Subject: Two-armed sensing robot station

Good morning,

We are a small firm that builds laboratory apparatus to order. A university department wants a station for research on machines that see, feel and obey speech. It has two jointed arms over a table, a television camera, an ultrasonic locator, a patch of table that senses what stands on it, a voice unit, and a handle with which a seated operator leads either arm. This order is for one, and we expect about one a year.

Each arm must carry 1 kg at 700 mm from its shoulder, set a piece down at any angle and pass it to the other arm. It must turn through at least 270°, and a quarter turn may take 4 s. The test pieces are up to 60 mm across where they are gripped, on round feet of 65 mm or more. One gripper should suit blocks and the other round pieces. Both must feel contact, come off by hand and fit either arm. The sensing patch must cover 220 x 120 mm, all within the camera's view.

The room is heated and dry, with 1.8 m of concrete wall that takes M10 drop-in anchors, and a 2.6 m ceiling. At rest, nothing may stand out more than 1.2 m from the wall. The table must be 750 mm high, like the benches beside it. The limit for the whole station is 220 kg. There is one earthed 220 V outlet, good for 700 W. The camera must take C-mount lenses. The computer is the department's own.

If the power fails or someone presses stop, the arms must hold still, and nothing may restart by itself. The handle must stay where it is left and survive a 150 N pull.

We aim to build it for 70,000 euros. We have a general machine shop with welding and a fitter's bench. Nearby firms do casting, sheet metal, moulding, gears, printing, forging, spinning, painting and circuit boards.

Regards

---

**What 1 kg asks of an arm**

"Any angle" means six axes. I take 310 mm from shoulder to elbow, 305 mm to the wrist, and 165 or 185 mm to the gripping point. That gives a reach of 780 to 800 mm.

The worst case is an arm held level. With estimated masses, the shoulder sees (1 × 0.78 + 0.7 × 0.70 + 0.2 × 0.63 + 1.8 × 0.45 + 2.1 × 0.13) × 9.81 = 24 N·m. The elbow sees about 10.5 N·m and the wrist 2.5 N·m.

**Hanging two arms over one table**

| Choice | Option | At these limits | Result |
|---|---|---|---|
| Support | On the table | Two 243 mm drums take 486 of 865 mm | Crowds the pieces |
| | From the ceiling | About 1 m of post, twice the length of a wall beam, so eight times the sway | Loses |
| | From the wall | 458 mm beam | Chosen |
| Elbow motor | In the upper arm | Shoulder motor carries all 24 N·m of its 30 | Little left for acceleration |
| | In the drum, by belt | Still needs bevels to turn from the vertical spindle to the level shoulder | Loses |
| | In the drum, by shafts and bevels | Shoulder motor carries 14 N·m | Chosen |

The shoulders hang 503 mm above the table and 702 mm apart, so the arms can meet. The farthest sensing hole is 720 mm from a shoulder.

Each beam is 60 x 40 x 5 steel tube. Its weakest section is at the cable hole near the wall. Allowing 20 kg at 470 mm plus the arm's 24 N·m, it bends there with 116 N·m ÷ 7.8 cm³ = 15 MPa. Each upper anchor pulls about 400 N.

**Motors in the drum, shafts in the arm**

The turret's hollow spindle runs in two 50 x 80 mm angular-contact bearings. Inside it, a torque tube drives the shoulder. A 9.96 mm shaft inside that tube drives the elbow through an idler on the shoulder pin.

The elbow motor therefore sets the forearm's angle to the vertical. The shoulder motor carries only (3.7 × 0.31 + 2.1 × 0.13) × 9.81 = 14 N·m.

| Axis | Needs, N·m | Rated, N·m | Motor and ratio | Speed |
|---|---|---|---|---|
| Turn | 3, to bring 1.4 kg·m² to 30°/s in 0.25 s | 15 | 25 W, 600:1 | 30°/s |
| Shoulder | 14 | 30 | 40 W, 600:1 | 30°/s |
| Elbow | 10.5 | 13 | 25 W, 450:1 | 40°/s |
| Forearm roll | 2.5 | 3 | 10 W, 450:1 | 60°/s |
| Wrist bend | 2.5 | 3 | 10 W, 450:1 | 60°/s |
| Gripper roll | 0.3, with 1 kg 30 mm off axis | 1.5 | 10 W, 450:1 | 60°/s |

The inner shaft's pinion overhangs its bush. At rated torque the shaft bends with 645 N × 26 mm ÷ 97 mm³ = 170 MPa, so it is quenched and tempered 42CrMo4. The pinion tilts, so its teeth are crowned by 0.03 mm.

The 55 mm upper arm tube, with its 48 mm bore, sees only about 4 MPa. Its bore takes the 48 mm spigots at its ends.

Arm 1's turn motor hangs in a can under the drum. Arm 2's stands inside a wider, tapered drum.

**Turning 300° without slip rings**

Each turret turns ±150°. Its loom lies as a flat coil on an acetal tray above the brakes. The coil has 1,350 mm of cable and changes between about 2.9 and 3.7 turns, so no sliding contacts are needed. A branch passes neck and shoulder outside, clear of the gears, then runs down inside the upper arm with a slack loop at the elbow.

**Hands that feel first**

Both wrists have the same 32 mm spigot, locating pin and M42 x 1.5 ring, and each gripper has its own plug. In each gripper a 15 W spindle drive pulls a bronze spool with 400 N, and the spool swings the jaws or fingers.

- The two jaws end in 36 mm rubber touch domes. They open to 70 mm and press with at least 200 × 25.9 ÷ 76.4 = 68 N each.
- The three fingers open to about 110 mm and press with 133 × 11.9 ÷ 98 = 16 N each. Holding 1 kg then needs a friction coefficient of 0.2, which their rubber domes should give.

The M5 screw locks itself, so grip survives a power cut.

**Finding the piece**

Photodiodes sit under 8 x 5 holes at 35 mm pitch, which span 245 x 140 mm. The worst spot between holes is 24.75 mm from a centre. A 7 mm hole there is fully covered by any foot over 2 × (24.75 + 3.5) = 56.5 mm.

The camera hangs over the table. A 25 mm C-mount lens about 1,144 mm above the patch sees some 570 x 425 mm. The locator's 40 kHz head pans ±60°.

**A handle that stays put**

The handle has a swivel and three bends. Panel knobs guide the two axes that it lacks, which keeps it light to lead. A balance spring leaves an estimated 2 N·m at most, and cork washers hold about 2.3 N·m at the upper two bends and 0.4 N·m at the wrist.

A 150 N side pull twists the frame's joint with at most 150 × 0.67 = 101 N·m. Its four M6 screws hold 4 × 7.8 kN × 0.15 × 28 mm = 130 N·m by friction, and two pins back them up. The worst stop pin, at the lift, takes 150 × 0.40 ÷ 0.014 = 4.3 kN, or 107 MPa over its 8 x 5 mm contact, where the aluminium yields at about 240 MPa. The cabinet under the column is screwed to the desk's footrest against tipping.

**Stopping**

All twelve arm axes have spring-applied brakes. At the shoulder, 0.4 N·m × 600 far exceeds the load. At the wrist, 0.02 × 450 = 9 N·m. A contactor feeds every drive. The stop button or the watchdog drops it, and only a push on the pilot lamp pulls it in again.

**Making one of everything**

At one station a year, a casting pattern would serve two forks. So the links are cut from bar. Both arms share them, which halves drawings and set-ups and serves the price.

| Pieces | Material | Process |
|---|---|---|
| Forks, balls, link tubes, wrists, gripper bodies | Aluminium 6061-T6 | Turned, then milled where they are not round |
| Jaws, fingers, master links | Aluminium 6061-T6 | Milled |
| Spindles, torque tubes | Steel C45 | Turned |
| Ring gears, tube wheels, drive pinions | 42CrMo4 | Turned, hobbed |
| 26 bevel gears | Steel C45, hardened | Bought, cut to drawing and lapped |
| Brackets | Steel S235 | Sawn or laser-cut, welded |
| Cabinets, desk | Steel DC01 | Laser-cut, folded; shells welded |
| Straight drum | Aluminium 5052 | Laser-cut, rolled, welded |
| Tapered drum | Aluminium 1050 | Spun |
| Keypad case | ABS | Printed |

The tapered drum is narrower at its open end, so it needs a split mandrel. Cabinet sheet is 1.5 mm. At 3 mm, its roughly 4.7 m² would add 55 kg and break the mass limit.

Motors with gearheads, brakes, bearings, sensors, vidicon, lens and power supply are bought.

**Building it, and getting back in**

Each arm's bracket goes on the wall before the arm. Each arm is built on the bench and hung by four M5 screws. An open notch in its base plate lets it come off while the loom stays. The drum covers close over the motors, the camera goes up, and the desk slides in underneath. The nine control cards slide out at the front behind a small door.

**Check**

| Target | Verdict |
|---|---|
| 1 kg at 700 mm | Met by calculation at 780 mm; grip friction to be tested |
| Any angle; hand-over | Six axes and overlapping reach allow it; to be tested near the ends of travel |
| 270° turn; quarter turn in 4 s | Met with the arm drawn in: 300°; stretched out level, it meets the wall, the handle or the other arm sooner. A quarter turn takes 3 s plus run-up while the computer leads. Missed while the handle leads: the limit of 250 mm/s makes it 0.7 × 1.57 ÷ 0.25 = 4.4 s at 700 mm. Does the department need 270° at full stretch, or 4 s by hand? Both stay open |
| 60 mm grip | Met: 70 mm and more. Jaws are for blocks, fingers for round pieces; whether a block turns between the two domes is to be tested |
| Grippers feel contact, change by hand, fit either arm | Met |
| 220 x 120 mm patch, 65 mm feet, camera view | Met: 245 x 140 mm, 56.5 mm feet, all in view when the arms are clear |
| C-mount lenses | Met |
| Obeys speech | Not shown: the voice unit has a microphone and a speech board; its commands have to be agreed with the department, then tried |
| 1.8 m wall, 2.6 m ceiling, 1.2 m depth | Met: about 1.46, 2.31 and 1.02 m, cables included |
| 750 mm table, M10 anchors | Met |
| 220 kg | Estimated at 180 to 195 kg; to be weighed |
| 220 V, 700 W | Not shown: full output is 27 × 22 + 15 × 2 = 624 W, which leaves 76 W for the supply's losses and nothing for the computer. The supply's input has to be worked out and the computer's outlet settled; to be measured with both arms moving |
| Hold on power loss or stop, no self-restart | Hold on power loss: met by layout; to be tested. Stop and no self-restart: met only while the contactor opens. Welded shut, it keeps the drives live, so both wait for the two contactors named below; to be tested |
| Handle leads either arm | Partly: four axes, the other two by knobs. Will that do for the department? Two more axes would make the handle heavier to lead |
| Handle stays put | To be tested; the margin is small, so the balance spring must first be matched to the weighed links |
| 150 N pull | Met at joint and stops; tipping to be tested |
| 70,000 euros | Not costed; quotes must be gathered and summed before release. Shared links, bar stock and bought drives serve it |

The trade-offs I accept, except for the part marked open:

- The elbow's long gear train leaves an estimated 0.37° of play, or 3 mm at the tool.
- Within 45° of its motor can, arm 1's lift must end 20° early. Only the controller sees to that, as to the ends of all arm travel. This part stays open: hard stops, first for lift and turret, and a buffer where the arm would meet the can, have to be drawn before release.

Only the controller keeps the arms off the table, the wall, the handle and each other, which I can't accept, because the operator sits within their reach. The operator's safety is therefore missed, and nobody may run the station until it has three things that the model below lacks:

- An enabling switch in the grip that cuts the drives while the handle leads. Still to be worked out are its place beside the button in a 44 mm grip, and a circuit with two channels and two contactors. A single contactor that welds shut would keep the drives live and the brakes open. The stop button has to drop both contactors too.
- Safety laser scanners that cut the drives while the computer leads, with a start button outside their field. One scanner on the desk's front can't see past both ends of the station: with the longer gripper, arm 1 reaches 384 + 800 − 460 = 724 mm beyond the supply unit, and the cabinet, which stands 150 mm farther out than the desk, hides the left end. Their number and places have to be worked out from the arms' measured stopping distances and the free floor in the room.
- A safe watch on the arms' speed. While the handle leads, the controller holds the gripping point to 250 mm/s, which slows the work, but a controller can fail. A second channel that measures the speed by itself and cuts the drives above that limit has to be worked out.

design.py (build123d, millimetres) builds the pieces and their assembly, and ends with product, the parts list, where each made piece names the folder of its shop programs. Its other words: bodies: what moves as one, the first standing still; joins: how the copies of a body hold; joints: a tree, each at 0 in the pose drawn; stops: copies that meet at the end of a range; loops: pins that close a linkage; couples: gears, screws, belts and cables; springs: their two ends; cables: drawn only; order: each copy with the way it comes from, and how far; show: about six seconds of the product at work; stands: false if it is held, hung or bolted down; mounted: what a wall, door or bench holds; yearly: how many are made in a year; spec: the ratings, loads, sizes and flows of such a product; drives: what moves each axis; tools: tool points with their payload; tolerances: datums, sizes and fits that matter, by piece. Part 1 of 6:

FILE: design.py
import contextlib
import functools
from math import acos, atan2, cos, degrees, hypot, pi, radians, sin, sqrt, tan
from types import SimpleNamespace

from build123d import *


# ---- Station
TABLE, WALL = 750, 760  # height of the table; the wall behind the desk's front
ARM_X, ARM_Y, SHOULDER_Z = (384, -318), 230, 1253
POSES = ((7, 2, 71, 6, -2, -48), (97, -41, 92, 85, 87, 58))  # A1 to A6 of each arm, from hanging straight
RANGES, MIDDLES = (150, 90, 110, 150, 90, 170), (90, 0, 0, 0, 0, 90)  # each way, from that angle

# ---- Threads, fits and sheet
PITCH = {2: 0.4, 2.5: 0.45, 3: 0.5, 4: 0.7, 5: 0.8, 6: 1, 8: 1.25, 10: 1.5, 12: 1.75}
CLEAR = {2: 2.4, 2.5: 2.9, 3: 3.4, 4: 4.5, 5: 5.5, 6: 6.6, 8: 9, 10: 11}
FINE = 0.75  # pitch of the bushings of potentiometers and panel fittings
SLIP, RUN, TIGHT, FORCED = 0.03, 0.06, 0.02, 0.05  # play of a spigot and of a journal; interference of a light and a heavy press fit
SEAT, SLIDING_SEAT = 0.01, 0.02  # interference of a small bearing in its seat, K6; play of one that is pushed in by hand, G6
RAW = 1  # play on or in tube that is only sawn and painted
SHAFT_KEYS = {6: (2, 4), 10: (3, 6.4)}  # DIN 6885, by shaft: width of the key, and floor of the keyway from the axis
SHEET, LIP = 1.5, 20  # cabinets: sheet and flange
EDGE_BREAK = 0.3  # of cut edges that a hand meets
TAPPING, TAPPING_PILOT = 3.5, 2.7
CLINCH = {4: (5.4, 7.9), 5: (6.4, 8.7)}  # shank and body of self-clinching nuts

# ---- Ball bearings: bore, outside, width
BEARINGS = {"7010": (50, 80, 16), "6811": (55, 72, 9), "6807": (35, 47, 7), "6804": (20, 32, 7), "6802": (15, 24, 5), "6001": (12, 28, 8), "6800": (10, 19, 5), "688": (8, 16, 5)}
SPECIAL_BEARINGS = {"7010": ("angular-contact ball bearing 7010", 90, 170), "6811": ("thin-section ball bearing 6811", 30, 53), "6807": ("thin-section ball bearing 6807", 10, 19)}  # with the grams of each ring

# ---- Gears
SPUR_MODULE, SPUR_WIDTH, BACKLASH = 1.25, 8, 0.08
MESH_SHIM = 0.3  # behind each bevel wheel of shoulder and elbow; chosen and lapped at assembly until the mesh has its play
PINION_Z, WHEEL_Z, RING_Z, SWIVEL_Z = 20, 60, 120, 96
PINION_HUB, DRIVE_HUB, PINION_JOURNAL = 8, 18, 8
SHOULDER_SET = SimpleNamespace(module=1.5, pinion=20, wheel=50, face=8, play=0.04)  # play: of each mesh, at the heel
ELBOW_SET = SimpleNamespace(module=1.25, pinion=16, wheel=40, face=8, play=0.03)
CROWNING = 0.03  # relief at toe and heel of the elbow's pinions
WRIST_SET = SimpleNamespace(module=0.8, pinion=16, wheel=40, face=5, play=0.08)
MITRE_SET = SimpleNamespace(module=0.8, pinion=22, wheel=22, face=3.5, play=0.08)
TURN_CENTRES, DECK_CENTRES, SWIVEL_CENTRES = (SPUR_MODULE * (z + PINION_Z) / 2 for z in (RING_Z, WHEEL_Z, SWIVEL_Z))

# ---- Bracket and drum; heights above the shoulder
BASE_UNDER, BASE_TOP = 150, 160
BEAM, BEAM_START, RIB_LENGTH = (60, 40, 5), 62, 60
LOOM_Y, LOOM_NOTCH, ANCHOR_SCREW = 97, 22, 25
SOCKET_AT, SOCKET_POST, SOCKET_SHELL, SOCKET_HOOD = 135, 35, 10, 43  # degrees round the drum, and heights
WALL_PLATE, WALL_PLATE_Z, WALL_PLATE_SHIFT = (236, 204, 10), 115, (0, -28)
HUB_D, HUB_BOTTOM, HUB_SEATS = 92, 107, (112, 142)
DRUM_1, DRUM_1_RIM, DRUM_1_TOP = 243, 153, 340
DRUM_2, DRUM_2_WIDE, DRUM_2_TOP = 308, 362, 400
SPINDLE_D, SPINDLE_FOOT, SPINDLE_TOP, FORK_PILOT = 58, 92, 166, 38
RING_UNDER, RING_TOP, SHIM = 162, 172, 0.5
WHEEL_UNDER, COUPLER_PIN, COUPLER_SCREW, COUPLER_D = 175, 187, 198, 17
DECK_D, DECK_UNDER, DECK_TOP = 136, 203, 209
PILLAR, PILLAR_SPIGOT = DECK_UNDER - RING_TOP, (8, 2)
MOTOR_LENGTH, MOTOR_SHAFT, ELBOW_SHAFT, MOTOR_KEY, MOTOR_PILOT, BRAKE_LENGTH = 100, 28, 18, 14, 18, 20
TRAY_D, TRAY_THICK, TRAY_POST = 204, 2, MOTOR_LENGTH + BRAKE_LENGTH + 0.5  # turns with the deck, just over the brakes
TRAY_UNDER, MAST, MAST_AT, MAST_CLIP_ZS = DECK_TOP + TRAY_POST, (16, 8, 160), 165, (225, 305)
COIL_CABLE, COIL_RADIUS, COIL_LENGTH = 6, 46, 1350  # the loom's flat coil on the tray: inner end, and length
POT_SHAFT, HANGING_MOTOR = 32, 155  # length; height of the face of the turn motor of arm 1
TURN_MOTOR_AT, TURN_POT_AT, LOOM_AT = (0, 200), (50, 10), (300, 345)  # degrees round each drum
CASE_UNDER, CAN_D, CAN_END, CAN_SPIGOT = 113, 56, 6, 46
TUBE_ENDS, TUBE_SEATS, TUBE_BORE, BUSH_LENGTH = (42, 183), (55, 156), 13, 10
TUBE_FLOAT, TUBE_RELIEF = 0.3, 33  # end play of the lower bearing; the bore that both pass on the way to their seats
KEY, KEY_LEVELS, KEY_SEAT, KEYWAY, WHEEL_HUB = (4, 8), (47.5, 177), 7.5, 11.8, 12

# ---- Links; each runs down -z from its pivot, which lies along y
UPPER_ARM, FOREARM = 310, 305
SHOULDER = SimpleNamespace(ball=95, slot=21, floor=41, flat=34, gap=35, seat=38, cheek=47, roof=53, bearing="6001")
ELBOW = SimpleNamespace(ball=72, slot=15, floor=28, flat=27, gap=28, seat=31, cheek=40, roof=41, bearing="6001")
WRIST = SimpleNamespace(slot=21, floor=19, flat=25, gap=25.5, seat=27, cheek=32.5, roof=22, bearing="688")
SPIGOT, SPIGOT_LENGTH = 48, 14
UPPER_D, UPPER_START, UPPER_END = 55, 66, 226
SHAFT_D, SHAFT_SEAT, SHAFT_END, SHAFT_PIN = 10, 43, 24.5, 31  # the elbow's shafts, from each pivot
SHAFT_TIP = SHAFT_D - 0.04  # runs in bushes that are sized to 10 H7
SLEEVE_D, SLEEVE_ENDS, SLEEVE_SEATS = 56, (45, 103), (62, 101)
FOREARM_D, FOREARM_END, HOUSING_BORE = 42, 204, 46
BLOCK_AT, BLOCK_TOP = 124, 46
ELBOW_SPIGOT, ROLL_HUB, ROLL_FLANGE = 11, (12, 18), (28, 4)  # length; diameter and length of the hub and its flange
SMALL_MOTOR, SMALL_SHAFT, SMALL_BRAKE, ROLL_MOTOR, WRIST_MOTOR, WRIST_SHAFT = 22, 6, (12, 14), 72, 56, 18
WRIST_MOTOR_Y, BULKHEAD, WRIST_SEATS, WRIST_FLOOR = 11.5, 4, (WRIST.roof, 34), 40
YOKE_END, YOKE_SEAT, MITRE_PIN = 41, 19.5, 14.5
COUPLING, COUPLING_FACE, COUPLING_THREAD = 32, 49, (42, 1.5)  # H7 spigot and ring thread of both wrists
GRIP_MOTOR, GRIP_NOSE, GRIP_FACE, GRIP_ROOF, GRIP_END = (26, 31), 12, 77.5, 81, 106
SPOOL_D, SPOOL_GUIDE, KNUCKLE, TAIL = 26, 10, 6, 8
JAW = SimpleNamespace(count=2, pivot=(37, -86.5), knuckle=(-28.3, -6), thick=20, pin=6, drawn=-3.5, swing=(-11, 14.5), guide=90)
FINGER = SimpleNamespace(count=3, pivot=(21, -92), knuckle=(-12.3, 0), thick=16, pin=4, drawn=16, swing=(-14, 16), guide=60)

# ---- Furniture: x from, x to, y from, y to, height
DESK, APRON, DESK_SHEET = (-430, 435, 0, 700), 90, 2
RAIL, RAIL_YS = 50, (50, 365)
PEDESTAL = (-162, 176, DESK_SHEET, 402, TABLE - DESK_SHEET - RAIL)
CABINET = (-780, -386, -150, 400, 655)
SUPPLY_UNIT, SUPPLY_SEAM = (178, 460, 30, 430, 636), 492
FOOTREST = (200, 400, 355)  # y from, y to, height
SHELF_Z, RACK_Z = 300, 190  # of the supply, and of the cards
DOOR_PLAY = 1.5  # of each rear door in its case, across and in height: for paint, folding and the pull of the welds. The screws spring the case's free edges in by half of it
HATCH, HATCH_Z, HATCH_DOOR = (268, 176), 262, (312, 212)  # the opening through which the cards slide out at the front, and its door
FIELD, FIELD_AT, DIODES, DIODE_PITCH = (584, 470, 3), (-6, 340), (8, 5), 35
DIODE_BOARD, DIODE_BOARD_AT = (290, 190), (0, -120)
PANEL_WIDTH, PANEL_FRONT, PANEL_LEVELS, PANEL_SHEET = 274, -62, (574, 652, 752), 2
CARD, CARDS, CARD_PITCH, CARD_GROOVE, GUIDE = (160, 100), 9, 28, 3, (300, 190, 12)
CARD_Y, KEEPER = (GUIDE[1] - CARD[0]) / 2 - 0.2, (260, 3)  # the cards end at the guides' front edge, behind a strip
BOARD, BOARD_INSET, STANDOFF = 1.6, 6, 12
VOICE, VOICE_AT, SPEECH_BOARD = (226, 350, 181), (-573, 60), (120, 80)
LOCATOR, LOCATOR_AT, LOCATOR_TURN, PLINTH = (192, 170, 122), (-68, 508), 9, (250, 180, 48)
PLINTH_AT = (-86, 485)
ECHO_BOARD, LOCATOR_POST, LOCATOR_PAN, TRANSDUCER_X = (176, 104), 47, 10, 52
KEYPAD, KEYPAD_AT, KEYPAD_TURN = (86, 155, 20, 66), (392, 146), -7

# ---- Camera
CAMERA_X, CAMERA_D, CAMERA_WALL = 76, 140, 3
CAMERA_Z, SWIVEL_Y, SWIVEL_D, SWIVEL_THICK, SWIVEL_SCREW, TILT = 1956, 225, 216, 12, 80, 20
HOOD_Z, BARREL_Z, CAP_Z, BAND_ZS, BAND_D, BAND_FLAT = -294, -236, 224, (-34, 99), 147, 72.5  # from the swivel's centre
CAMERA_PLATE, CAMERA_FOOT = (270, 240, 10), (152, 200, 10)
VIDICON_D, CAMERA_BULKHEAD = 60, 10

# ---- Master handle
COLUMN_AT, COLUMN_D, COLUMN_WALL, COLUMN_END, COLUMN_TOP = (-653, 310), 75, 2.5, 1556, 1838
SWIVEL_SEATS, JOURNAL_BORE, JOURNAL_SHOULDER, JOURNAL_TOP, CAP_FOOT = (1576, 1630), 45, 59.5, 1690, 1682
SWIVEL_HUB, SWIVEL_LEVELS, FRAME_BACK, FRAME_THICK = 116, (1574, 1640), 46, 36
COLLAR_D, COLLAR_LEVELS, CLAMP_LUG = 136, (1680, 1720), 23  # the lug is left between two cuts that end so many degrees from its middle
FRAME_LEVELS, FRAME_WIDE, FRAME_NARROW = (1050, 1100, 1558, 1612), 125, 108
LIFT_Z, LIFT_LINK, HEAD_LINK = 1135, 230, 170
ROOT_HALF, HEAD_HALF, CHEEK, FRICTION, AXLE = 76, 31, 10, 1, 10
SPRING_SET = 0.7  # fitted height of the springs that press the friction washers
MASTER_POSE = (22, -28, 5, 17)  # swivel, lift, elbow, wrist
MASTER_RANGES = ((-40, 15), (-25, 20), (-23, 22), (-50, 40))
STOP_PIN, STOP_REACH, STOP_RADII = 8, 5, (44, 14, 20, 20)  # for 150 N on the grip
STOP_DEPTH = STOP_REACH + 1

ALUMINIUM, SHEET_ALUMINIUM, STEEL, SHEET_STEEL, SHAFT_STEEL = "aluminium 6061-T6", "aluminium 5052-H32", "mild steel S235", "steel DC01", "steel C45"
BRONZE, BRASS, GROUND_STEEL, GEAR_STEEL = "phosphor bronze", "brass C360", "hardened shaft steel", "alloy steel 42CrMo4"
LIGHT, PALE, GREY, DARK, BLACK = "#dcdcdc paint", "#b9b9b9 paint", "#858585 paint", "#505050 paint", "#222222 paint"
X, Y, Z = Vector(1, 0, 0), Vector(0, 1, 0), Vector(0, 0, 1)


# ======== Places


def facing(point, way):
    """A place at point whose z axis looks along way."""
    way = Vector(way).normalized()
    return Location(Plane(point, x_dir=X if abs(way.X) < 1e-6 else Z.cross(way), z_dir=way))


def polar(radius, angle, z=0):
    return Vector(radius * cos(radians(angle)), radius * sin(radians(angle)), z)


def circle_of(count, radius, z, start=0, way=Z):
    return [facing(polar(radius, start + 360 * k / count, z), way) for k in range(count)]


def radial(count, radius, z, start=0):
    return [facing(polar(radius, start + 360 * k / count, z), polar(1, start + 360 * k / count)) for k in range(count)]


def corners_of(width, depth, z=0, way=Z):
    return [facing((i * width / 2, j * depth / 2, z), way) for i in (-1, 1) for j in (-1, 1)]


def under(places, depth):
    return [at * Pos(0, 0, -depth) for at in places]


def within(frame, places):
    return [frame * at for at in places]


def seen_from(frame, places):
    return within(frame.inverse(), places)


def point(frame, *local):
    return (frame * Pos(*local)).position


def heading(frame, way):
    return point(frame, Vector(way)) - frame.position


FLIP, TO_FRONT, TO_BACK, TO_RIGHT, TO_LEFT = Rot(180, 0, 0), Rot(90, 0, 0), Rot(-90, 0, 0), Rot(0, 90, 0), Rot(0, -90, 0)

# ---- Screw patterns: each place is the seat of a head
ANCHORS = corners_of(WALL_PLATE[0] - 40, WALL_PLATE[1] - 40, WALL_PLATE[2])
BEAM_SCREWS = within(Pos(0, LOOM_Y), corners_of(36, 26, BASE_TOP))  # outside the ring gear
BEAM_LOOM, BEAM_ENTRY = facing((0, LOOM_Y, BASE_UNDER), Z), facing((0, 470, BASE_UNDER - BEAM[1]), -Z)
HUB_SCREWS = circle_of(4, 52, BASE_TOP, 45)
DRUM_SCREWS = (radial(3, DRUM_1 / 2, 157, 70), radial(3, DRUM_2 / 2, 156, 70))
MOTOR_SCREWS = circle_of(3, 13, 0, 60, -Z)
BRAKE_SCREWS = circle_of(2, 11, MOTOR_LENGTH + BRAKE_LENGTH)
CASE_SCREWS = [facing((18, y, BASE_TOP), Z) for y in (-24, 24)]
CAN_SCREW = facing((0, 32, CASE_UNDER + 7), Y)
BRIDGE_SCREWS = [facing((8, y, BASE_TOP + PILLAR + 6), Z) for y in (-28, 28)]
SOCKET_SCREWS = circle_of(2, 23.5, 3)  # D-sub, shell size B
DRUM_SOCKET, DECK_SOCKET = Rot(0, 0, SOCKET_AT) * Pos(98, 0, BASE_TOP + SOCKET_POST) * Rot(0, 0, 90), Pos(0, -COIL_RADIUS, DECK_TOP + SOCKET_POST)
SOCKET_FEET = under(SOCKET_SCREWS, 3 + SOCKET_POST)
TRAY_FEET, TRAY_SCREWS = circle_of(3, 62, DECK_UNDER, 30, -Z), circle_of(3, 62, TRAY_THICK, 30)
MAST_PLACE = Rot(0, 0, MAST_AT) * Pos(100, 0, BASE_TOP) * Rot(0, 0, 90)
MAST_SCREWS = circle_of(2, 4.5, BASE_UNDER - BASE_TOP, 0, -Z)
MAST_CLIPS = [facing((0, -MAST[1] / 2, z - BASE_TOP), -Y) * Rot(0, 0, 180) for z in MAST_CLIP_ZS]
RING_SCREWS, RING_DOWELS = circle_of(6, 20.5, RING_TOP), circle_of(2, 20.5, RING_TOP, 90)
DECK_SCREWS = circle_of(4, 58, DECK_TOP, 45)
FORK_SCREWS, FORK_DOWEL = circle_of(4, 23, SPINDLE_FOOT - 12, 0, -Z), facing(polar(23, 45, SPINDLE_FOOT), -Z)
SHOULDER_WHEEL_SCREWS = within(TO_BACK, circle_of(4, 18, SHOULDER.flat, 45))
ELBOW_WHEEL_SCREWS = within(TO_FRONT, circle_of(4, 13, ELBOW.flat, 45))
WRIST_WHEEL_SCREWS = within(TO_BACK, circle_of(3, 9, WRIST.flat, 90))
UPPER_SCREWS = radial(4, UPPER_D / 2 - 0.4, -UPPER_START - SPIGOT_LENGTH / 2, 45)
LOWER_SCREWS = radial(4, 29.8, -UPPER_END + SPIGOT_LENGTH / 2, 45)
SLEEVE_SCREWS = radial(3, SLEEVE_D / 2 - 0.3, -SLEEVE_ENDS[0] - 5.5, 60)
SHOULDER_PINION_SCREW = facing((-15, 0, KEY_LEVELS[0]), -X)
ROLL_HUB_AT, ROLL_HUB_SCREWS = Pos(0, 0, -SLEEVE_ENDS[0] - ELBOW_SPIGOT), circle_of(3, 10, 0, 0, -Z)
PLATE_SCREWS = circle_of(3, 14.5, -SLEEVE_SEATS[0] + BULKHEAD, 90)
SMALL_MOTOR_SCREWS = circle_of(2, 8, 0, 0, -Z)
ROLL_MOTOR_SCREWS, ROLL_MOTOR_DOWEL = circle_of(3, 8.5, 0, 90, -Z), facing((0, -8.5, 0), -Z)
ROLL_LAND = 38.6  # of what bears on the inner rings of the roll's bearings
BLOCK_SCREWS = [facing((-BLOCK_TOP, 0, -BLOCK_AT + z), -X) for z in (-11.5, 11.5)]
BLOCK_PLUG = facing((-BLOCK_TOP, 0, -BLOCK_AT), -X)
HOUSING_SCREWS = [at for start in (30, 150) for at in radial(2, 25.7, -FOREARM_END - 5, start)]
COUPLING_PIN = facing((0, 18, -COUPLING_FACE), -Z)
GRIP_MOTOR_AT, GRIP_MOTOR_SCREWS = Pos(0, 0, -GRIP_FACE), circle_of(3, 9.5, 0, 60, -Z)
GRIP_SCREW_SEATS = under(within(GRIP_MOTOR_AT, GRIP_MOTOR_SCREWS), GRIP_FACE - GRIP_ROOF)


# ======== Features, each kept in a record for the machine programs

PIECES, MAKERS, RECORDS, OPEN_RECORDS = {}, {}, {}, []


def listed(name, **entry):
    """Enters a piece in the parts list, and keeps the record of its features."""

    def enter(make):
        @functools.cache
        @functools.wraps(make)
        def build(drilled=True):
            OPEN_RECORDS.append(SimpleNamespace(name=name, drilled=drilled, profile=None, section=None, sheet=None, teeth=None, holes=[], windows=[], rounded=None))
            part = make()
            RECORDS[make.__name__] = OPEN_RECORDS.pop()
            return part

        PIECES[name], MAKERS[name] = entry, build
        return build

    return enter


def made(name, material, finish, **more):
    return listed(name, folder=name.lower().replace(" ", "_"), material=material, finish=finish, **more)


def bought(name, sold_as, finish, grams, **more):
    return listed(name, bought=sold_as, finish=finish, grams=grams, **more)


def thread(d, pitch, start, end, male):
    return {"male": male, "d": d, "pitch": pitch, "from": [0, 0, start], "to": [0, 0, end]}


def inner_threads(places, d, depth):
    return [{"male": False, "d": d, "pitch": PITCH[d], "from": list(at.position), "to": list(point(at, 0, 0, -depth))} for at in places]


def face_of(segments):
    """A face from (start, end, middle) segments; one without a middle is straight."""
    return Face(Wire([Edge.make_three_point_arc(a, mid, b) if mid else Edge.make_line(a, b) for a, b, mid in segments if (b - a).length > 1e-6]))


def shape(*corners):
    """A polygon; a third number rounds that corner."""
    spots, bends = [Vector(c[0], c[1]) for c in corners], []
    for k, corner in enumerate(corners):
        here, radius = spots[k], corner[2] if len(corner) > 2 else 0
        back, on = (spots[k - 1] - here).normalized(), (spots[(k + 1) % len(spots)] - here).normalized()
        half = radians(back.get_angle(on)) / 2
        middle = here + (back + on).normalized() * (radius / sin(half) - radius) if radius else None
        bends.append((here + back * (radius / tan(half)), here + on * (radius / tan(half)), middle))
    return face_of([s for a, b in zip(bends, bends[1:] + bends[:1]) for s in (a, (a[1], b[0], None))])


def symmetric(*half):
    """A polygon from its right half, listed upward."""
    return shape(*half, *((-c[0], *c[1:]) for c in reversed(half)))


def oblong(width, height, radius=0, at=(0, 0)):
    return shape(*((at[0] + i * width / 2, at[1] + j * height / 2, radius) for i, j in ((1, -1), (1, 1), (-1, 1), (-1, -1))))


def belt(*wheels):
    """The outline that runs anticlockwise round circles (u, v, radius); a negative radius is a hollow."""
    runs = []
    for (u, v, r), (p, q, s) in zip(wheels, wheels[1:] + wheels[:1]):
        side = degrees(atan2(q - v, p - u) - acos((r - s) / hypot(p - u, q - v)))
        runs.append((Vector(u, v) + polar(r, side), Vector(p, q) + polar(s, side), side))
    segments = []
    for (u, v, r), before, after in zip(wheels, runs[-1:] + runs[:-1], runs):
        sweep = (after[2] - before[2]) % 360 if r > 0 else -((before[2] - after[2]) % 360)
        segments += [(before[1], after[0], Vector(u, v) + polar(r, before[2] + sweep / 2)), (after[0], after[1], None)]
    return face_of(segments)


def arc_slot(radius, width, start, end):
    outer, inner, middle = radius + width / 2, radius - width / 2, (start + end) / 2
    return face_of([(polar(outer, start), polar(outer, end), polar(outer, middle)), (polar(outer, end), polar(inner, end), polar(radius, end) + polar(width / 2, end + 90)),
                    (polar(inner, end), polar(inner, start), polar(inner, middle)), (polar(inner, start), polar(outer, start), polar(radius, start) + polar(width / 2, start - 90))])


def disc(d, at=(0, 0)):
    return Face(Wire([Edge.make_circle(d / 2, Plane((*at, 0)))]))


def profile_of(corners, edge):
    """Segments through (diameter, z) corners. A third number is the radius of the arc that leads there, negative if hollow. Square outside corners get a chamfer, unless that number is 0."""
    spots = [Vector(c[0] / 2, c[1]) for c in corners]
    radii = [c[2] if len(c) > 2 else 0 for c in corners]
    sense = 1 if sum(a.cross(b).Z for a, b in zip(spots, spots[1:] + spots[:1])) > 0 else -1
    path = []
    for k, here in enumerate(spots):
        back, on = spots[k - 1] - here, spots[(k + 1) % len(spots)] - here
        square = len(corners[k]) == 2 and not radii[(k + 1) % len(spots)] and abs(back.get_angle(on) - 90) < 8 and on.cross(back).Z * sense > 0
        size = min(edge, 0.3 * back.length, 0.3 * on.length) if square and here.X else 0
        path += [(here + back.normalized() * size, 0), (here + on.normalized() * size, 0)] if size > 0.19 else [(here, radii[k])]
    segments = []
    for (a, _), (b, radius) in zip(path[-1:] + path[:-1], path):
        rise = radius * (1 - sqrt(1 - ((b - a).length / 2 / radius) ** 2)) if radius else 0
        segments.append((a, b, (a + b) / 2 + (b - a).cross(Z).normalized() * (rise * sense) if radius else None))
    return segments


def turned(*corners, edge=0.5):
    segments = profile_of(corners, edge)
    OPEN_RECORDS[-1].profile = OPEN_RECORDS[-1].profile or segments
    revolve(Plane.XZ * face_of(segments), Axis.Z)


def sleeve(outside, inside, start, end, edge=0.3):
    turned((inside, start), (outside, start), (outside, end), (inside, end), edge=edge)


def slab(plane, outline, start, end, mode=Mode.ADD):
    """Extrudes an outline between two heights above a plane."""
    extrude(plane.offset(start) * outline, amount=end - start, dir=plane.z_dir, mode=mode)


def cut(plane, outline, start=-400, end=400):
    slab(plane, outline, start, end, Mode.SUBTRACT)


def trim(plane, outline):
    slab(plane, outline, -400, 400, Mode.INTERSECT)


def plate(outline, thickness):
    """A flat piece, cut from sheet or plate."""
    OPEN_RECORDS[-1].sheet = SimpleNamespace(outline=outline, thickness=thickness, flanges=[])
    slab(Plane.XY, outline, 0, thickness)


def folded(width, depth, thickness, right=0, back=0, left=0, front=0):
    """A sheet of that outside size on z = 0, with flanges of those outside heights; the inside radius is the thickness."""
    bend, heights, flanges = 2 * thickness, (right, back, left, front), []
    reach = [half - bend * bool(high) for half, high in zip((width / 2, depth / 2) * 2, heights)]
    plate(shape((reach[0], -reach[3]), (reach[0], reach[1]), (-reach[2], reach[1]), (-reach[2], -reach[3])), thickness)
    for k, high in enumerate(heights):
        if high:
            span = (-reach[k - 1] + thickness * bool(heights[k - 1]), reach[(k + 1) % 4] - thickness * bool(heights[(k + 1) % 4]))
            root, out = reach[k], reach[k] + bend
            section = shape((root, 0), (out, 0, bend), (out, high), (out - thickness, high), (out - thickness, thickness, thickness), (root, thickness))
            slab(Plane((0, 0, 0), polar(1, 90 * k), polar(1, 90 * k - 90)), section, -span[1], -span[0])
            flanges.append(SimpleNamespace(angle=90 * k, root=root, span=span, height=high))
    OPEN_RECORDS[-1].sheet.flanges = flanges


def break_edges():
    """Along both sides of a sheet's rim and of the openings cut so far. The fitter files them once it is cut and folded, before the paint."""
    thickness = OPEN_RECORDS[-1].sheet.thickness
    rim = [face for face in faces() if 3 * thickness**2 < face.area < thickness * face.outer_wire().length / 2]
    chamfer([edge for face in rim for edge in face.edges() if abs(edge.length - thickness) > 1e-3], EDGE_BREAK)


def window(at, outline):
    """An opening in a sheet, drawn on the face at that place."""
    OPEN_RECORDS[-1].windows.append((at, outline))
    cut(Plane(at), outline, -OPEN_RECORDS[-1].sheet.thickness, 0)


def sawn(length, width, height=0, wall=0):
    """A length of stock up from z = 0: round without a height, hollow with a wall."""
    OPEN_RECORDS[-1].section = SimpleNamespace(length=length, width=width, height=height, wall=wall)
    slab(Plane.XY, oblong(width, height, 1.5 * wall) if height else disc(width), 0, length)
    if wall:
        cut(Plane.XY, oblong(width - 2 * wall, height - 2 * wall, wall / 2) if height else disc(width - 2 * wall), 0, length)


def holes(places, d, depth, blind=False, pitch=0, sink=0, ream=False, flat=False):
    """Holes down the -z of each place: tapped with a pitch, countersunk to a diameter, reamed, or with a flat floor."""
    OPEN_RECORDS[-1].holes += [SimpleNamespace(at=at, d=d, depth=depth, blind=blind, pitch=pitch, sink=sink, ream=ream, flat=flat) for at in places]
    above, core = 0.8, (d - pitch) / 2
    mouth = [(sink / 2 + above, above), (d / 2, (d - sink) / 2)] if sink else [(d / 2, above)]
    floor = depth + 3 * pitch + 0.6 * ream
    end = [*([(core, -depth)] if pitch else []), (core, -floor), (0, -floor - 0.6 * core)] if blind and not flat else [(0, -depth)]
    side = [(d / 2, -depth)] if pitch or not blind or flat else []
    drill = Solid.revolve(Plane.XZ * shape((0, above), *mouth, *side, *end), 360, Axis.Z)
    if OPEN_RECORDS[-1].drilled:
        add([at * drill for at in places], mode=Mode.SUBTRACT)


def tapped(places, d, depth, blind=True, pitch=None):
    holes(places, d, depth, blind, pitch or PITCH[d])


def clearance(places, d, depth):
    holes(places, CLEAR[d], depth)


def countersunk(places, d, depth):
    holes(places, CLEAR[d], depth, sink=2.24 * d)


def set_screw_hole(at, d, depth, threaded=10):
    """A tapped hole toward a shaft, opened up where it is deeper than the thread need be."""
    if depth > threaded + 2:
        holes([at], CLEAR[d], depth - threaded, blind=True, flat=True)
    tapped(under([at], depth - threaded if depth > threaded + 2 else 0), d, threaded if depth > threaded + 2 else depth, blind=False)


def flank(teeth, module, thinned=BACKLASH):
    """(radius, half the tooth's angle) from the root to the tip of a 20 degree involute."""
    pitch = module * teeth / 2
    base, root = pitch * cos(radians(20)), pitch - 1.25 * module
    involute = lambda r: tan(acos(min(base / r, 1))) - acos(min(base / r, 1))
    half = lambda r: (pi / 2 - thinned / module) / teeth + involute(pitch) - involute(r)
    low = max(base, root)
    return [(r, degrees(half(r))) for r in (root, *(low + (pitch + module - low) * f for f in (0.04, 0.2, 0.5, 0.75, 1)))]


@contextlib.contextmanager
def spur_gear(teeth, start, end, *corners, module=SPUR_MODULE):
    """A turned blank; after the features inside, its rim gets teeth between start and end, the first on +x."""
    rows, step, segments = flank(teeth, module), 360 / teeth, []
    rim = 2 * rows[0][0] - 0.05
    OPEN_RECORDS[-1].teeth, OPEN_RECORDS[-1].profile = SimpleNamespace(count=teeth, module=module, start=start, end=end), profile_of(corners, 0.3)
    for k in range(teeth):
        up, down = [polar(r, step * k - a) for r, a in rows], [polar(r, step * k + a) for r, a in rows]
        segments += [s for p in (up, down) for s in ((p[0], p[1], None), (p[1], p[3], p[2]), (p[3], p[5], p[4]))]
        segments += [(up[5], down[5], None), (down[0], polar(rows[0][0], step * (k + 1) - rows[0][1]), polar(rows[0][0], step * (k + 0.5)))]
    turned(*((min(d, rim), z) for d, z in corners), edge=0.3)
    yield
    slab(Plane.XY, Face(face_of(segments).outer_wire(), [disc(rim - 0.8).outer_wire()]), start, end)


@contextlib.contextmanager
def bevel(pair, teeth, bore, hub, back):
    """A straight bevel gear with its apex at the origin, its back toward +z and a tooth on +x; its hub ends at z = back. The teeth follow the features inside."""
    cone = atan2(teeth, pair.pinion + pair.wheel - teeth)
    slant, virtual = pair.module * teeth / 2 / sin(cone), teeth / cos(cone)
    toe, step = 1 - pair.face / slant, 360 / teeth
    heel = lambda rise: (slant * sin(cone) + rise * cos(cone), slant * cos(cone) - rise * sin(cone))
    rows, rim = flank(virtual, pair.module, pair.play / 2), heel(-1.7 * pair.module)
    side = [(*heel(r - pair.module * virtual / 2), a / cos(cone)) for r, a in (rows[0], rows[2], rows[3], rows[5])]
    tooth = [(r, z, -a) for r, z, a in side] + side[::-1]
    outer = [polar(r, step * k + a, z) for k in range(teeth) for r, z, a in tooth]
    feet = [polar(rim[0], step * k + way * side[0][2], rim[1]) for k in range(teeth) for way in (-1, 1)]
    facets = [[a, b, b * toe, a * toe] for a, b in zip(outer, outer[1:] + outer[:1])]
    for scale in (1, toe):
        for k in range(teeth):
            p, f = outer[8 * k:8 * k + 8] + [outer[(8 * k + 8) % len(outer)]], feet[2 * k:2 * k + 2] + [feet[(2 * k + 2) % len(feet)]]
            ends = [(p[i], p[i + 1], p[6 - i], p[7 - i]) for i in range(3)] + [(f[0], p[0], p[7], f[1]), (f[1], p[7], p[8], f[2])]
            facets += [[corner * scale for corner in end] for end in ends]
    web = rim[0] * toe - 0.15
    inside = Face.revolve(Edge.make_line((web - 0.1, 0, rim[1] * toe), (web - 0.1, 0, rim[1])), 360, Axis.Z)
    lands = [Face(Wire.make_polygon([p * scale for p in feet]), [disc(2 * web - 0.2).outer_wire().moved(Pos(0, 0, rim[1] * scale))]) for scale in (1, toe)]
    turned((bore, rim[1] * toe), (2 * web, rim[1] * toe), (2 * web, rim[1]), *([(hub, rim[1])] if hub != 2 * web else []), (hub, back - 0.3), (hub - 0.6, back), (bore, back), edge=0)
    yield rim[1] * toe
    add(Solid(Shell([inside, *lands, *(Face(Wire.make_polygon(facet)) for facet in facets)])).fix(), clean=False)


def flatted_shaft(d, length):
    """A shaft down from z = 0, with a flat on +x."""
    turned((0, 0), (d, 0), (d, -length), (0, -length), edge=0.3)
    cut(Plane.XY, oblong(2, d, at=(d / 2 + 0.5, 0)), -length, -7)


def keyway(d, start=-400, end=400):
    """On +x, in the bore for a shaft of that diameter."""
    width, floor = SHAFT_KEYS[d]
    cut(Plane.XY, oblong(floor, width, at=(floor / 2, 0)), start, end)


def pillar_seats(places):
    holes(places, PILLAR_SPIGOT[0], PILLAR_SPIGOT[1] + 0.2, blind=True, ream=True)


def outboard_seat(at, thick):
    """For the bearing at the far end of a drive pinion; the floor is relieved under its inner ring."""
    bore, outside, width = BEARINGS["6802"]
    for d, depth in ((outside - SEAT, width), (outside - 3, width + 0.5), (bore + 1, thick)):
        cut(Plane(at), disc(d), -depth, 0)


# ======== Standard parts


@functools.cache
def make_screw(standard, d, length):
    tip = [(0, -length), (0.78 * d, -length), (d, 0.11 * d - length)]
    cap, button, pan = {2: 3.8, 3: 5.5, 4: 7, 5: 8.5, 6: 10}.get(d, 1.6 * d), 1.9 * d if d < 6 else 1.75 * d, 5.6 if d == 3 else 2 * d
    head = {"ISO4762": [(d, 0), (cap, 0), (cap, 0.9 * d), (0.9 * cap, d), (0, d)],
            "ISO10642": [(d, -0.62 * d), (2.24 * d, 0), (0, 0)],
            "ISO7380": [(d, 0), (button, 0), (button, 0.08 * d), (0.8 * d, 0.55 * d, 1.1 * d), (0, 0.55 * d)],
            "ISO7045": [(d, 0), (pan, 0), (pan, 0.35 * d), (1.1 * d, 0.78 * d, d), (0, 0.78 * d)],
            "TAPPING": [(d, 0), (pan, 0), (pan, 0.35 * d), (1.1 * d, 0.74 * d, d), (0, 0.74 * d)],
            "ISO4026": [(d, 0), (0, 0)]}[standard]
    OPEN_RECORDS.append(SimpleNamespace(profile=None))
    with BuildPart() as screw:
        turned(*tip, *head, edge=0)
        with BuildSketch(Plane.XY.offset(head[-1][1])):
            if standard in ("ISO7045", "TAPPING"):
                Rectangle(d, 0.22 * d)
                Rectangle(0.22 * d, d)
            else:
                RegularPolygon({"ISO4762": 0.4, "ISO4026": 0.25}.get(standard, 0.31) * d, 6, major_radius=False)
        extrude(amount=-0.42 * d, mode=Mode.SUBTRACT)
    OPEN_RECORDS.pop()
    return screw.part


@functools.cache
def make_dowel(d, length, hard=False):
    with BuildPart() as dowel:
        Cylinder((d + SEAT * hard) / 2, length, align=(Align.CENTER, Align.CENTER, Align.MIN))
        chamfer(dowel.edges().filter_by(GeomType.CIRCLE), d / 10)
    return dowel.part


@bought("Diamond pin", "hardened diamond locating pin 6 x 24, shank m6, head f7", "steel", 4.5, material="bearing steel 100Cr6")
def make_diamond_pin():
    """Its head bears on two lands along y, and leaves play along x"""
    d, half, land = 6, 12, 1
    with BuildPart() as pin:
        turned((0, 0), (d + SEAT, 0), (d + SEAT, half, 0), (d - SLIDING_SEAT, half), (d - SLIDING_SEAT, 2 * half), (0, 2 * half), edge=0.6)
        cut(Plane.XY, disc(2 * d) - symmetric((land / 2, -d / 2), (d / 2 - 0.5, 0), (land / 2, d / 2)), half, 2 * half)
    return pin.part


@functools.cache
def make_bearing_ring(number, outer):
    bore, outside, width = BEARINGS[number]
    race = bore + 0.32 * (outside - bore)
    with BuildPart() as ring:
        with BuildSketch():
            Circle((outside if outer else race) / 2)
            Circle((race + 0.6 if outer else bore) / 2, mode=Mode.SUBTRACT)
        extrude(amount=width)
        chamfer(ring.edges().filter_by(GeomType.CIRCLE).group_by(SortBy.RADIUS)[-1 if outer else 0], 0.3)
    return ring.part


@functools.cache
def make_grommet(width, height, wall, bore):
    """For a round or oval hole whose mouth is at z = 0."""
    rim = lambda more: oblong(width + more, height + more, (height + more) / 2) if width > height else disc(width + more)
    with BuildPart() as grommet:
        slab(Plane.XY, rim(5), 0, 2)
        slab(Plane.XY, rim(0), -wall, 0)
        slab(Plane.XY, rim(3), -wall - 1.5, -wall)
        cut(Plane.XY, rim(bore - height))
    return grommet.part


@functools.cache
def make_cable_sleeve(hole, bore, length):
    with BuildPart() as liner:
        slab(Plane.XY, disc(hole + 0.4), -length, 2)
        cut(Plane.XY, disc(bore))
        chamfer(liner.edges().filter_by(GeomType.CIRCLE), 0.4)
    return liner.part


@listed("Key", bought="parallel key DIN 6885 A 4x4x8", finish="steel", material=SHAFT_STEEL, grams=1)
def make_key():
    with BuildPart() as key:
        slab(Plane.YZ, oblong(*KEY, KEY[0] / 2), KEY_SEAT, KEY_SEAT + KEY[0])
    return key.part


@bought("Shaft bush", "sintered bronze bush 10 x 13 x 10, sized to 10 H7 after fitting", "bronze", 4, material=BRONZE)
def make_shaft_bush():
    with BuildPart() as bush:
        sleeve(TUBE_BORE, SHAFT_D, 0, BUSH_LENGTH)
    return bush.part


# ======== Motors, brakes, sensors and plugs

MOTORS = {"Turn": "DC motor 27 V 25 W 3000 rpm with planetary gearhead 100:1, keyed 10 mm shaft and tachometer",
          "Shoulder": "DC motor 27 V 40 W 3000 rpm with planetary gearhead 80:1, keyed 10 mm shaft and tachometer",
          "Elbow": "DC servo motor 27 V 25 W 3000 rpm with planetary gearhead 180:1, keyed 10 mm shaft, tachometer and position sensor",
          "Roll": "DC servo motor 22 mm 27 V 10 W 4500 rpm with planetary gearhead 450:1 for 3 N m, face with three M3 and a dowel hole, keyed 6 mm shaft, position sensor and spring-applied brake 20 mN m",
          "Pan": "DC servo motor 22 mm 27 V 10 W 4500 rpm with planetary gearhead 450:1 and position sensor",
          "Wrist": "DC servo motor 22 mm 27 V 10 W 4500 rpm with planetary gearhead 180:1, keyed 6 mm shaft, position sensor and spring-applied brake 20 mN m",
          "Grip": "spindle drive 26 mm: flat DC servo motor 27 V 15 W 12000 rpm with planetary gearhead 30:1, thrust bearing for 600 N, M5 lead screw and position sensor"}
POT = "ten-turn potentiometer with stepless hybrid track 10 k 2 W, M10 bushing"
FACE_THREADS = inner_threads(MOTOR_SCREWS, 3, 8) + inner_threads(under(BRAKE_SCREWS, BRAKE_LENGTH), 3, 7)
BUSHING = [thread(10, FINE, 0, -6, True)]


def drum_motor(d):
    """Gearhead, motor and tachometer; the mounting face is z = 0."""
    bore = SHAFT_D + 0.1
    with BuildPart() as motor:
        turned((bore, 0), (bore, -2), (MOTOR_PILOT - SLIP, -2), (MOTOR_PILOT - SLIP, 0), (d, 0), (d, 40), (d - 6, 40), (d - 6, 42), (d - 1, 42), (d - 1, 86),
               (28, 86), (28, 88), (32, 88), (32, MOTOR_LENGTH), (0, MOTOR_LENGTH), (0, 10), (bore, 10))
        holes(MOTOR_SCREWS, 3, 8, blind=True, flat=True)
        holes(under(BRAKE_SCREWS, BRAKE_LENGTH), 3, 7, blind=True, flat=True)
    return motor.part


def output_shaft(d, length, inside=9.9):
    with BuildPart() as shaft:
        flatted_shaft(d, length)
        slab(Plane.XY, disc(d), -0.5, inside)
    return shaft.part


def keyed_shaft(d, length, key=MOTOR_KEY, inside=9.9):
    """Down from z = 0, with the parallel key that it is sold with on +x."""
    width, floor = SHAFT_KEYS[d]
    with BuildPart() as shaft:
        sleeve(d, 0, -length, inside)
        slab(Plane.YZ, oblong(width, key, width / 2, at=(0, 1 + key / 2 - length)), 0, floor - 0.2)
    return shaft.part


def small_motor(length, brake=True, dowelled=False):
    d, bore, end = SMALL_MOTOR, SMALL_SHAFT + 0.1, length + SMALL_BRAKE[1]
    rear = [(SMALL_BRAKE[0], length), (SMALL_BRAKE[0], end), (0, end)] if brake else [(0, length)]
    with BuildPart() as motor:
        turned((bore, -1.5), (10 - SLIP, -1.5), (10 - SLIP, 0), (d, 0), (d, length - 33), (d - 2, length - 33), (d - 2, length - 32), (d, length - 32), (d, length), *rear, (0, 10), (bore, 10))
        if dowelled:
            holes(ROLL_MOTOR_SCREWS, 3, 7, blind=True, flat=True)
            holes([ROLL_MOTOR_DOWEL], 3, 5, blind=True, flat=True)
        else:
            holes(SMALL_MOTOR_SCREWS, 2, 5.5, blind=True, flat=True)
    return motor.part


def bushed_case(d=22, length=19):
    """A potentiometer or switch: body on +z, threaded bushing below."""
    with BuildPart() as case:
        turned((6.1, -6), (10, -6), (10, 0), (d, 0), (d, length), (0, length), (0, 10), (6.1, 10))
    return case.part


@bought("Turn motor", MOTORS["Turn"], BLACK, 400, threads=FACE_THREADS)
def make_turn_motor():
    return drum_motor(32)


@bought("Shoulder motor", MOTORS["Shoulder"], BLACK, 560, threads=FACE_THREADS)
def make_shoulder_motor():
    return drum_motor(36)


@bought("Elbow motor", MOTORS["Elbow"], BLACK, 390, threads=FACE_THREADS)
def make_elbow_motor():
    return drum_motor(32)


@bought("Turn motor shaft", MOTORS["Turn"], "steel", 24)
def make_turn_motor_shaft():
    return keyed_shaft(SHAFT_D, MOTOR_SHAFT)


@bought("Shoulder motor shaft", MOTORS["Shoulder"], "steel", 24)
def make_shoulder_motor_shaft():
    return keyed_shaft(SHAFT_D, MOTOR_SHAFT)


@bought("Elbow motor shaft", MOTORS["Elbow"], "steel", 18)
def make_elbow_motor_shaft():
    return keyed_shaft(SHAFT_D, ELBOW_SHAFT)


@bought("Brake", "spring-applied motor brake 27 V 5 W, 0.4 N m", "zinc steel", 90)
def make_brake():
    with BuildPart() as brake:
        turned((0, 0), (32, 0), (32, 4), (29, 4), (29, 6), (32, 6), (32, BRAKE_LENGTH), (0, BRAKE_LENGTH))
        countersunk(under(BRAKE_SCREWS, MOTOR_LENGTH), 3, BRAKE_LENGTH)
    return brake.part


@bought("Roll motor", MOTORS["Roll"], BLACK, 145, threads=inner_threads(ROLL_MOTOR_SCREWS, 3, 7))
def make_roll_motor():
    return small_motor(ROLL_MOTOR, dowelled=True)


@bought("Roll motor shaft", MOTORS["Roll"], "steel", 8)
def make_roll_motor_shaft():
    return keyed_shaft(SMALL_SHAFT, 23)


@bought("Pan motor", MOTORS["Pan"], BLACK, 135, threads=inner_threads(SMALL_MOTOR_SCREWS, 2, 5.5))
def make_pan_motor():
    return small_motor(ROLL_MOTOR, brake=False)


@bought("Pan motor shaft", MOTORS["Pan"], "steel", 8)
def make_pan_motor_shaft():
    return output_shaft(SMALL_SHAFT, 26)


@bought("Wrist motor", MOTORS["Wrist"], BLACK, 120, threads=inner_threads(SMALL_MOTOR_SCREWS, 2, 5.5))
def make_wrist_motor():
    return small_motor(WRIST_MOTOR)


@bought("Wrist motor shaft", MOTORS["Wrist"], "steel", 6)
def make_wrist_motor_shaft():
    return keyed_shaft(SMALL_SHAFT, WRIST_SHAFT, 12)


@bought("Grip motor", MOTORS["Grip"], BLACK, 80, threads=inner_threads(GRIP_MOTOR_SCREWS, 2.5, 5.5))
def make_grip_motor():
    """Its nose holds the screw's thrust bearing."""
    (d, length), nose = GRIP_MOTOR, GRIP_FACE - GRIP_ROOF + 0.2
    with BuildPart() as motor:
        turned((5.1, nose), (GRIP_NOSE - SLIP, nose), (GRIP_NOSE - SLIP, 0), (d, 0), (d, length), (0, length), (0, 6), (5.1, 6))
        holes(GRIP_MOTOR_SCREWS, 2.5, 5.5, blind=True, flat=True)
    return motor.part


@bought("Grip screw", MOTORS["Grip"], "steel", 7, threads=[thread(5, PITCH[5], GRIP_FACE - GRIP_ROOF, GRIP_FACE - GRIP_END + 1, True)])
def make_grip_screw():
    with BuildPart() as screw:
        sleeve(5, 0, GRIP_FACE - GRIP_END + 1, 5.9)
    return screw.part


@bought("Potentiometer", POT, "#3a4f7a plastic", 22, threads=BUSHING)
def make_potentiometer():
    return bushed_case()


@bought("Potentiometer shaft", POT, "steel", 8)
def make_potentiometer_shaft():
    return output_shaft(6, POT_SHAFT)


ELBOW_POT = "flat hollow-shaft potentiometer 10 k, conductive plastic, 340 degrees, 30 mm"
ELBOW_POT_HEIGHT, ELBOW_POT_SCREW = 8, Pos(0, -18.5, 2)
ELBOW_POT_AT = TO_BACK * Pos(0, 0, ELBOW.cheek)


@bought("Elbow pot", ELBOW_POT, "#404040 plastic", 10)
def make_elbow_pot():
    """The case rides on its rotor; the lug keeps it from turning."""
    with BuildPart() as pot:
        sleeve(30, 17, 0, ELBOW_POT_HEIGHT, 1)
        slab(Plane.XY, oblong(7, 11, 3, at=(0, ELBOW_POT_SCREW.position.Y + 2)), 0, 2)
        clearance([ELBOW_POT_SCREW], 2.5, 2)
    return pot.part


@bought("Elbow pot rotor", ELBOW_POT, "steel", 13)
def make_elbow_pot_rotor():
    with BuildPart() as rotor:
        sleeve(16.8, 0, -1, ELBOW_POT_HEIGHT)
        countersunk([Pos(0, 0, ELBOW_POT_HEIGHT)], 5, ELBOW_POT_HEIGHT + 1)
    return rotor.part


@bought("Loom socket", "44-pin D-sub socket with its hooded plug, 5 A a pin", "#3d3d3d plastic", 45)
def make_loom_socket():
    with BuildPart() as socket:
        slab(Plane.XY, oblong(39, 11, 2), -SOCKET_SHELL, 0)
        slab(Plane.XY, oblong(53, 12.5, 1), 0, 3)
        slab(Plane.XZ, symmetric((19.5, 3), (19.5, 22, 5), (9, SOCKET_HOOD)), -7.5, 7.5)
        clearance(SOCKET_SCREWS, 3, 3)
    return socket.part


@bought("Socket post", f"threaded spacer M3 x {SOCKET_POST}, male and female", "zinc steel", 6, threads=[thread(3, PITCH[3], 0, -6, True), *inner_threads([Pos(0, 0, SOCKET_POST)], 3, 8)])
def make_socket_post():
    with BuildPart() as post:
        with BuildSketch():
            RegularPolygon(2.75, 6, major_radius=False)
        extrude(amount=SOCKET_POST)
        slab(Plane.XY, disc(3), -6, 0)
        holes([Pos(0, 0, SOCKET_POST)], 3, 8, blind=True, flat=True)
    return post.part


CLIP_EYE, MAST_EYE, CLIP_SCREW = (7.5, 3.8), (8, 4.3), Pos(0, 0, 2)


def p_clip(cable, eye):
    with BuildPart() as clip:
        slab(Plane.XZ, disc(cable + 2.4, eye), -4, 4)
        slab(Plane.XY, oblong(12, 8, at=(2, 0)), 0, 2)
        cut(Plane.XZ, disc(cable + 0.2, eye))
        clearance([CLIP_SCREW], 3, 2)
    return clip.part


@bought("Loom clip", "nylon P-clip for a 5 mm cable", "black plastic", 1)
def make_loom_clip():
    return p_clip(5, CLIP_EYE)


@bought("Mast clip", "nylon P-clip for a 6 mm cable", "black plastic", 1)
def make_mast_clip():
    return p_clip(COIL_CABLE, MAST_EYE)


@bought("Forearm plug", "high-density push-pull socket, M12 x 1, with its keyed, angled plug, 27 pins, 1 A a pin", "steel", 18, threads=[thread(12, 1, 0, -8, True)])
def make_forearm_plug():
    with BuildPart() as plug:
        turned((0, -8), (12, -8), (12, 0), (15, 0), (15, 2), (13, 2), (13, 15), (0, 15))
    return plug.part


@bought("Gripper plug", "M8 socket with its keyed, angled plug, 8 pins", "#3d3d3d plastic", 5, threads=[thread(8, 1, 0, -6, True)])
def make_gripper_plug():
    with BuildPart() as plug:
        turned((0, -6), (8, -6), (8, 0), (10, 0), (10, 8), (0, 8))
    return plug.part


@bought("Jaw sensor", "tactile sensor with rubber dome 36 mm, 5 V", "black rubber", 22)
def make_jaw_sensor():
    with BuildPart() as sensor:
        turned((0, 10), (8, 10), (8, 0), (30, 0), (0, -28, 18), edge=0.3)
    return sensor.part


FINGER_DOME, FINGER_SEAT = (10, 5), 0.5  # diameter, and height above the finger; depth of its flat


@bought("Finger sensor", "tactile sensor with rubber dome 10 mm, 5 V", "black rubber", 1)
def make_finger_sensor():
    """Its dome leads the finger's tip by 3 mm or more through the whole swing."""
    d, height = FINGER_DOME
    with BuildPart() as sensor:
        turned((0, -5), (6, -5), (6, -FINGER_SEAT), (d, -FINGER_SEAT), (d, 2), (0, height, 6), edge=0.3)
    return sensor.part


# ======== Bevel gears. The shop has no bevel generator: a gear maker cuts, bores and hardens them to these drawings, and laps them in sets


def cut_bevel(name, pair, teeth, grams, note="", **more):
    return bought(name, f"bevel gear module {pair.module}, {teeth} teeth, cut to drawing, hardened, lapped for {pair.play} mm of backlash{note}", "steel", grams, material=SHAFT_STEEL, **more)


SHOULDER_BACK, ELBOW_BACK = SHOULDER.slot - MESH_SHIM, ELBOW.slot - MESH_SHIM
SHOULDER_HUB, ELBOW_HUB = 54, 38


def wheel_threads(places, flat, slot, d, depth, side=TO_BACK):
    return inner_threads(under(seen_from(side, places), flat - slot), d, depth)

@cut_bevel("Shoulder pinion", SHOULDER_SET, SHOULDER_SET.pinion, 65, ", keyed hub", threads=inner_threads([SHOULDER_PINION_SCREW], 4, 5))
def make_shoulder_pinion():
    with BuildPart() as gear, bevel(SHOULDER_SET, SHOULDER_SET.pinion, 16, 30, 52.5):
        cut(Plane.XY, disc(BEARINGS["6804"][0] - TIGHT), TUBE_ENDS[0], 53)
        cut(Plane.XY, oblong(KEYWAY, KEY[0], at=(KEYWAY / 2, 0)), TUBE_ENDS[0], 53)
        holes([SHOULDER_PINION_SCREW], 4, 6)
    return gear.part


@cut_bevel("Shoulder wheel", SHOULDER_SET, SHOULDER_SET.wheel, 190, threads=wheel_threads(SHOULDER_WHEEL_SCREWS, SHOULDER.flat, SHOULDER_BACK, 5, 6.7))
def make_shoulder_wheel():
    with BuildPart() as gear, bevel(SHOULDER_SET, SHOULDER_SET.wheel, 12, SHOULDER_HUB, SHOULDER_BACK):
        holes(seen_from(TO_BACK, SHOULDER_WHEEL_SCREWS), 5, SHOULDER.flat)
    return gear.part


@cut_bevel("Elbow pinion", ELBOW_SET, ELBOW_SET.pinion, 22, f", teeth crowned {CROWNING} mm")
def make_elbow_pinion():
    """It overhangs its bearing, so its teeth are crowned along the face."""
    with BuildPart() as gear:
        with bevel(ELBOW_SET, ELBOW_SET.pinion, 6, 15, TUBE_ENDS[0] - 0.1):
            cut(Plane.XY, disc(SHAFT_TIP - TIGHT), SHAFT_END, TUBE_ENDS[0])
            holes([facing((7.5, 0, SHAFT_PIN), X)], 3, 16)
        trim(Plane.XY, disc(21.4))  # topped, to pass the shoulder wheel
    return gear.part


IDLER_ENDS = (-6, 13 - MESH_SHIM)


@cut_bevel("Idler wheel", ELBOW_SET, ELBOW_SET.wheel, 72, ", hub in front")
def make_idler_wheel():
    with BuildPart() as gear, bevel(ELBOW_SET, ELBOW_SET.wheel, 16, 30, IDLER_ENDS[1]) as face:
        sleeve(26, 16, IDLER_ENDS[0], face + 1)
    return gear.part


@cut_bevel("Elbow wheel", ELBOW_SET, ELBOW_SET.wheel, 72, threads=wheel_threads(ELBOW_WHEEL_SCREWS, ELBOW.flat, ELBOW_BACK, 4, 6.2, TO_FRONT))
def make_elbow_wheel():
    with BuildPart() as gear, bevel(ELBOW_SET, ELBOW_SET.wheel, 12, ELBOW_HUB, ELBOW_BACK):
        holes(seen_from(TO_FRONT, ELBOW_WHEEL_SCREWS), 4, ELBOW.flat)
    return gear.part


WRIST_BACK = WRIST.slot - WRIST_MOTOR_Y


@cut_bevel("Wrist pinion", WRIST_SET, WRIST_SET.pinion, 15, ", on its shank")
def make_wrist_pinion():
    """Its shank runs in two bearings, which take the 310 N of the peak torque; the motor's keyed shaft only turns it."""
    journal, end, floor = BEARINGS["6800"][0] + SEAT, WRIST_FLOOR - 0.5, WRIST_FLOOR + BULKHEAD - WRIST_SHAFT - 0.5
    with BuildPart() as gear, bevel(WRIST_SET, WRIST_SET.pinion, 3, 12, WRIST_SEATS[0]):
        sleeve(journal, 3, WRIST_SEATS[0] - 1, end)
        cut(Plane.XY, disc(SMALL_SHAFT), floor, end)
        keyway(SMALL_SHAFT, floor, end)
    return gear.part


@cut_bevel("Bend wheel", WRIST_SET, WRIST_SET.wheel, 19, threads=wheel_threads(WRIST_WHEEL_SCREWS, WRIST.flat, WRIST_BACK, 3, 4))
def make_bend_wheel():
    with BuildPart() as gear, bevel(WRIST_SET, WRIST_SET.wheel, 8, 26, WRIST_BACK):
        holes(seen_from(TO_BACK, WRIST_WHEEL_SCREWS), 3, WRIST.flat)
    return gear.part


@cut_bevel("Twist wheel", WRIST_SET, WRIST_SET.wheel, 17, ", plain hub")
def make_twist_wheel():
    with BuildPart() as gear, bevel(WRIST_SET, WRIST_SET.wheel, 13, 20, WRIST_BACK - 0.4):
        pass
    return gear.part


@cut_bevel("Idler mitre", MITRE_SET, MITRE_SET.pinion, 11, ", knurled hub, bronze-lined bore")
def make_idler_mitre():
    with BuildPart() as gear, bevel(MITRE_SET, MITRE_SET.pinion, 8 + RUN, 13 + TIGHT, WRIST.slot - 0.1):
        pass
    return gear.part


@cut_bevel("Flange mitre", MITRE_SET, MITRE_SET.pinion, 8)
def make_flange_mitre():
    with BuildPart() as gear, bevel(MITRE_SET, MITRE_SET.pinion, 6, 12, YOKE_SEAT - 1):
        sleeve(10.4, 6, YOKE_SEAT - 2, YOKE_SEAT, 0)
        holes([facing((6, 0, MITRE_PIN), X)], 2, 13)
    return gear.part


# ======== Wall bracket and drum

BEAM_END = WALL - ARM_Y - WALL_PLATE[2]
BEAM_AT = Pos(0, BEAM_START, BASE_UNDER - BEAM[1] / 2) * TO_BACK


def round_drum(angle, z):
    return Rot(0, 0, angle) * Pos(TURN_CENTRES, 0, z)


ARM_LOOMS = [facing(polar(94, angle, BASE_TOP), Z) for angle in LOOM_AT]
POT_LEADS = [round_drum(angle + 16, BASE_TOP) for angle in TURN_POT_AT]
BREATHER = facing(polar(130, 350, BASE_UNDER), -Z)


@made("Wall plate", STEEL, DARK)
def make_wall_plate():
    with BuildPart() as wall:
        plate(oblong(*WALL_PLATE[:2], 3), WALL_PLATE[2])
        break_edges()
        countersunk(ANCHORS, 10, WALL_PLATE[2])
    return wall.part


@made("Bracket beam", STEEL, DARK)
def make_bracket_beam():
    with BuildPart() as beam:
        sawn(BEAM_END - BEAM_START, *BEAM)
        tapped(seen_from(BEAM_AT, under(BEAM_SCREWS, BASE_TOP - BASE_UNDER)), 5, BEAM[2], blind=False)
        holes(seen_from(BEAM_AT, [BEAM_LOOM, BEAM_ENTRY]), 20, BEAM[2])  # the loom's way
    return beam.part


@made("Bracket rib", STEEL, DARK)
def make_bracket_rib():
    with BuildPart() as rib:
        sawn(RIB_LENGTH, *BEAM)
    return rib.part


def base_holes(arm):
    """What both base plates carry."""
    thick = BASE_TOP - BASE_UNDER
    countersunk(BEAM_SCREWS, 5, thick)
    countersunk(HUB_SCREWS, 5, thick)
    cut(Plane.XY, oblong(LOOM_NOTCH, 100 + LOOM_NOTCH, LOOM_NOTCH / 2, at=(0, LOOM_Y + 50)))  # open, so that the arm comes off and the loom stays
    holes([ARM_LOOMS[arm]], 14, thick)
    holes([POT_LEADS[arm]], 8, thick)
    tapped([round_drum(TURN_POT_AT[arm], BASE_UNDER) * FLIP], 10, thick, blind=False, pitch=FINE)
    tapped(within(DRUM_SOCKET, SOCKET_FEET), 3, thick, blind=False)
    countersunk(within(MAST_PLACE, MAST_SCREWS), 3, thick)
    tapped(under(DRUM_SCREWS[arm], SHEET + 0.2), 3, 8)


@made("Base plate 1", ALUMINIUM, "aluminium")
def make_base_plate_1():
    step, thick = DRUM_1 - 2 * SHEET - 0.4, BASE_TOP - BASE_UNDER
    with BuildPart() as base:
        turned((HUB_D, BASE_UNDER), (DRUM_1 + 5, BASE_UNDER), (DRUM_1 + 5, DRUM_1_RIM), (step, DRUM_1_RIM), (step, BASE_TOP), (HUB_D, BASE_TOP))
        base_holes(0)
        motor = round_drum(TURN_MOTOR_AT[0], 0)
        cut(Plane(motor), disc(33), BASE_UNDER, HANGING_MOTOR)
        holes([motor * Pos(0, 0, BASE_TOP)], MOTOR_PILOT, BASE_TOP - HANGING_MOTOR, ream=True)
        countersunk(under(within(motor * Pos(0, 0, BASE_UNDER) * FLIP, MOTOR_SCREWS), -thick), 3, BASE_TOP - HANGING_MOTOR)
        countersunk(within(motor, CASE_SCREWS), 5, thick)
        holes([motor * Pos(0, -21, BASE_TOP)], 6, thick)
    return base.part
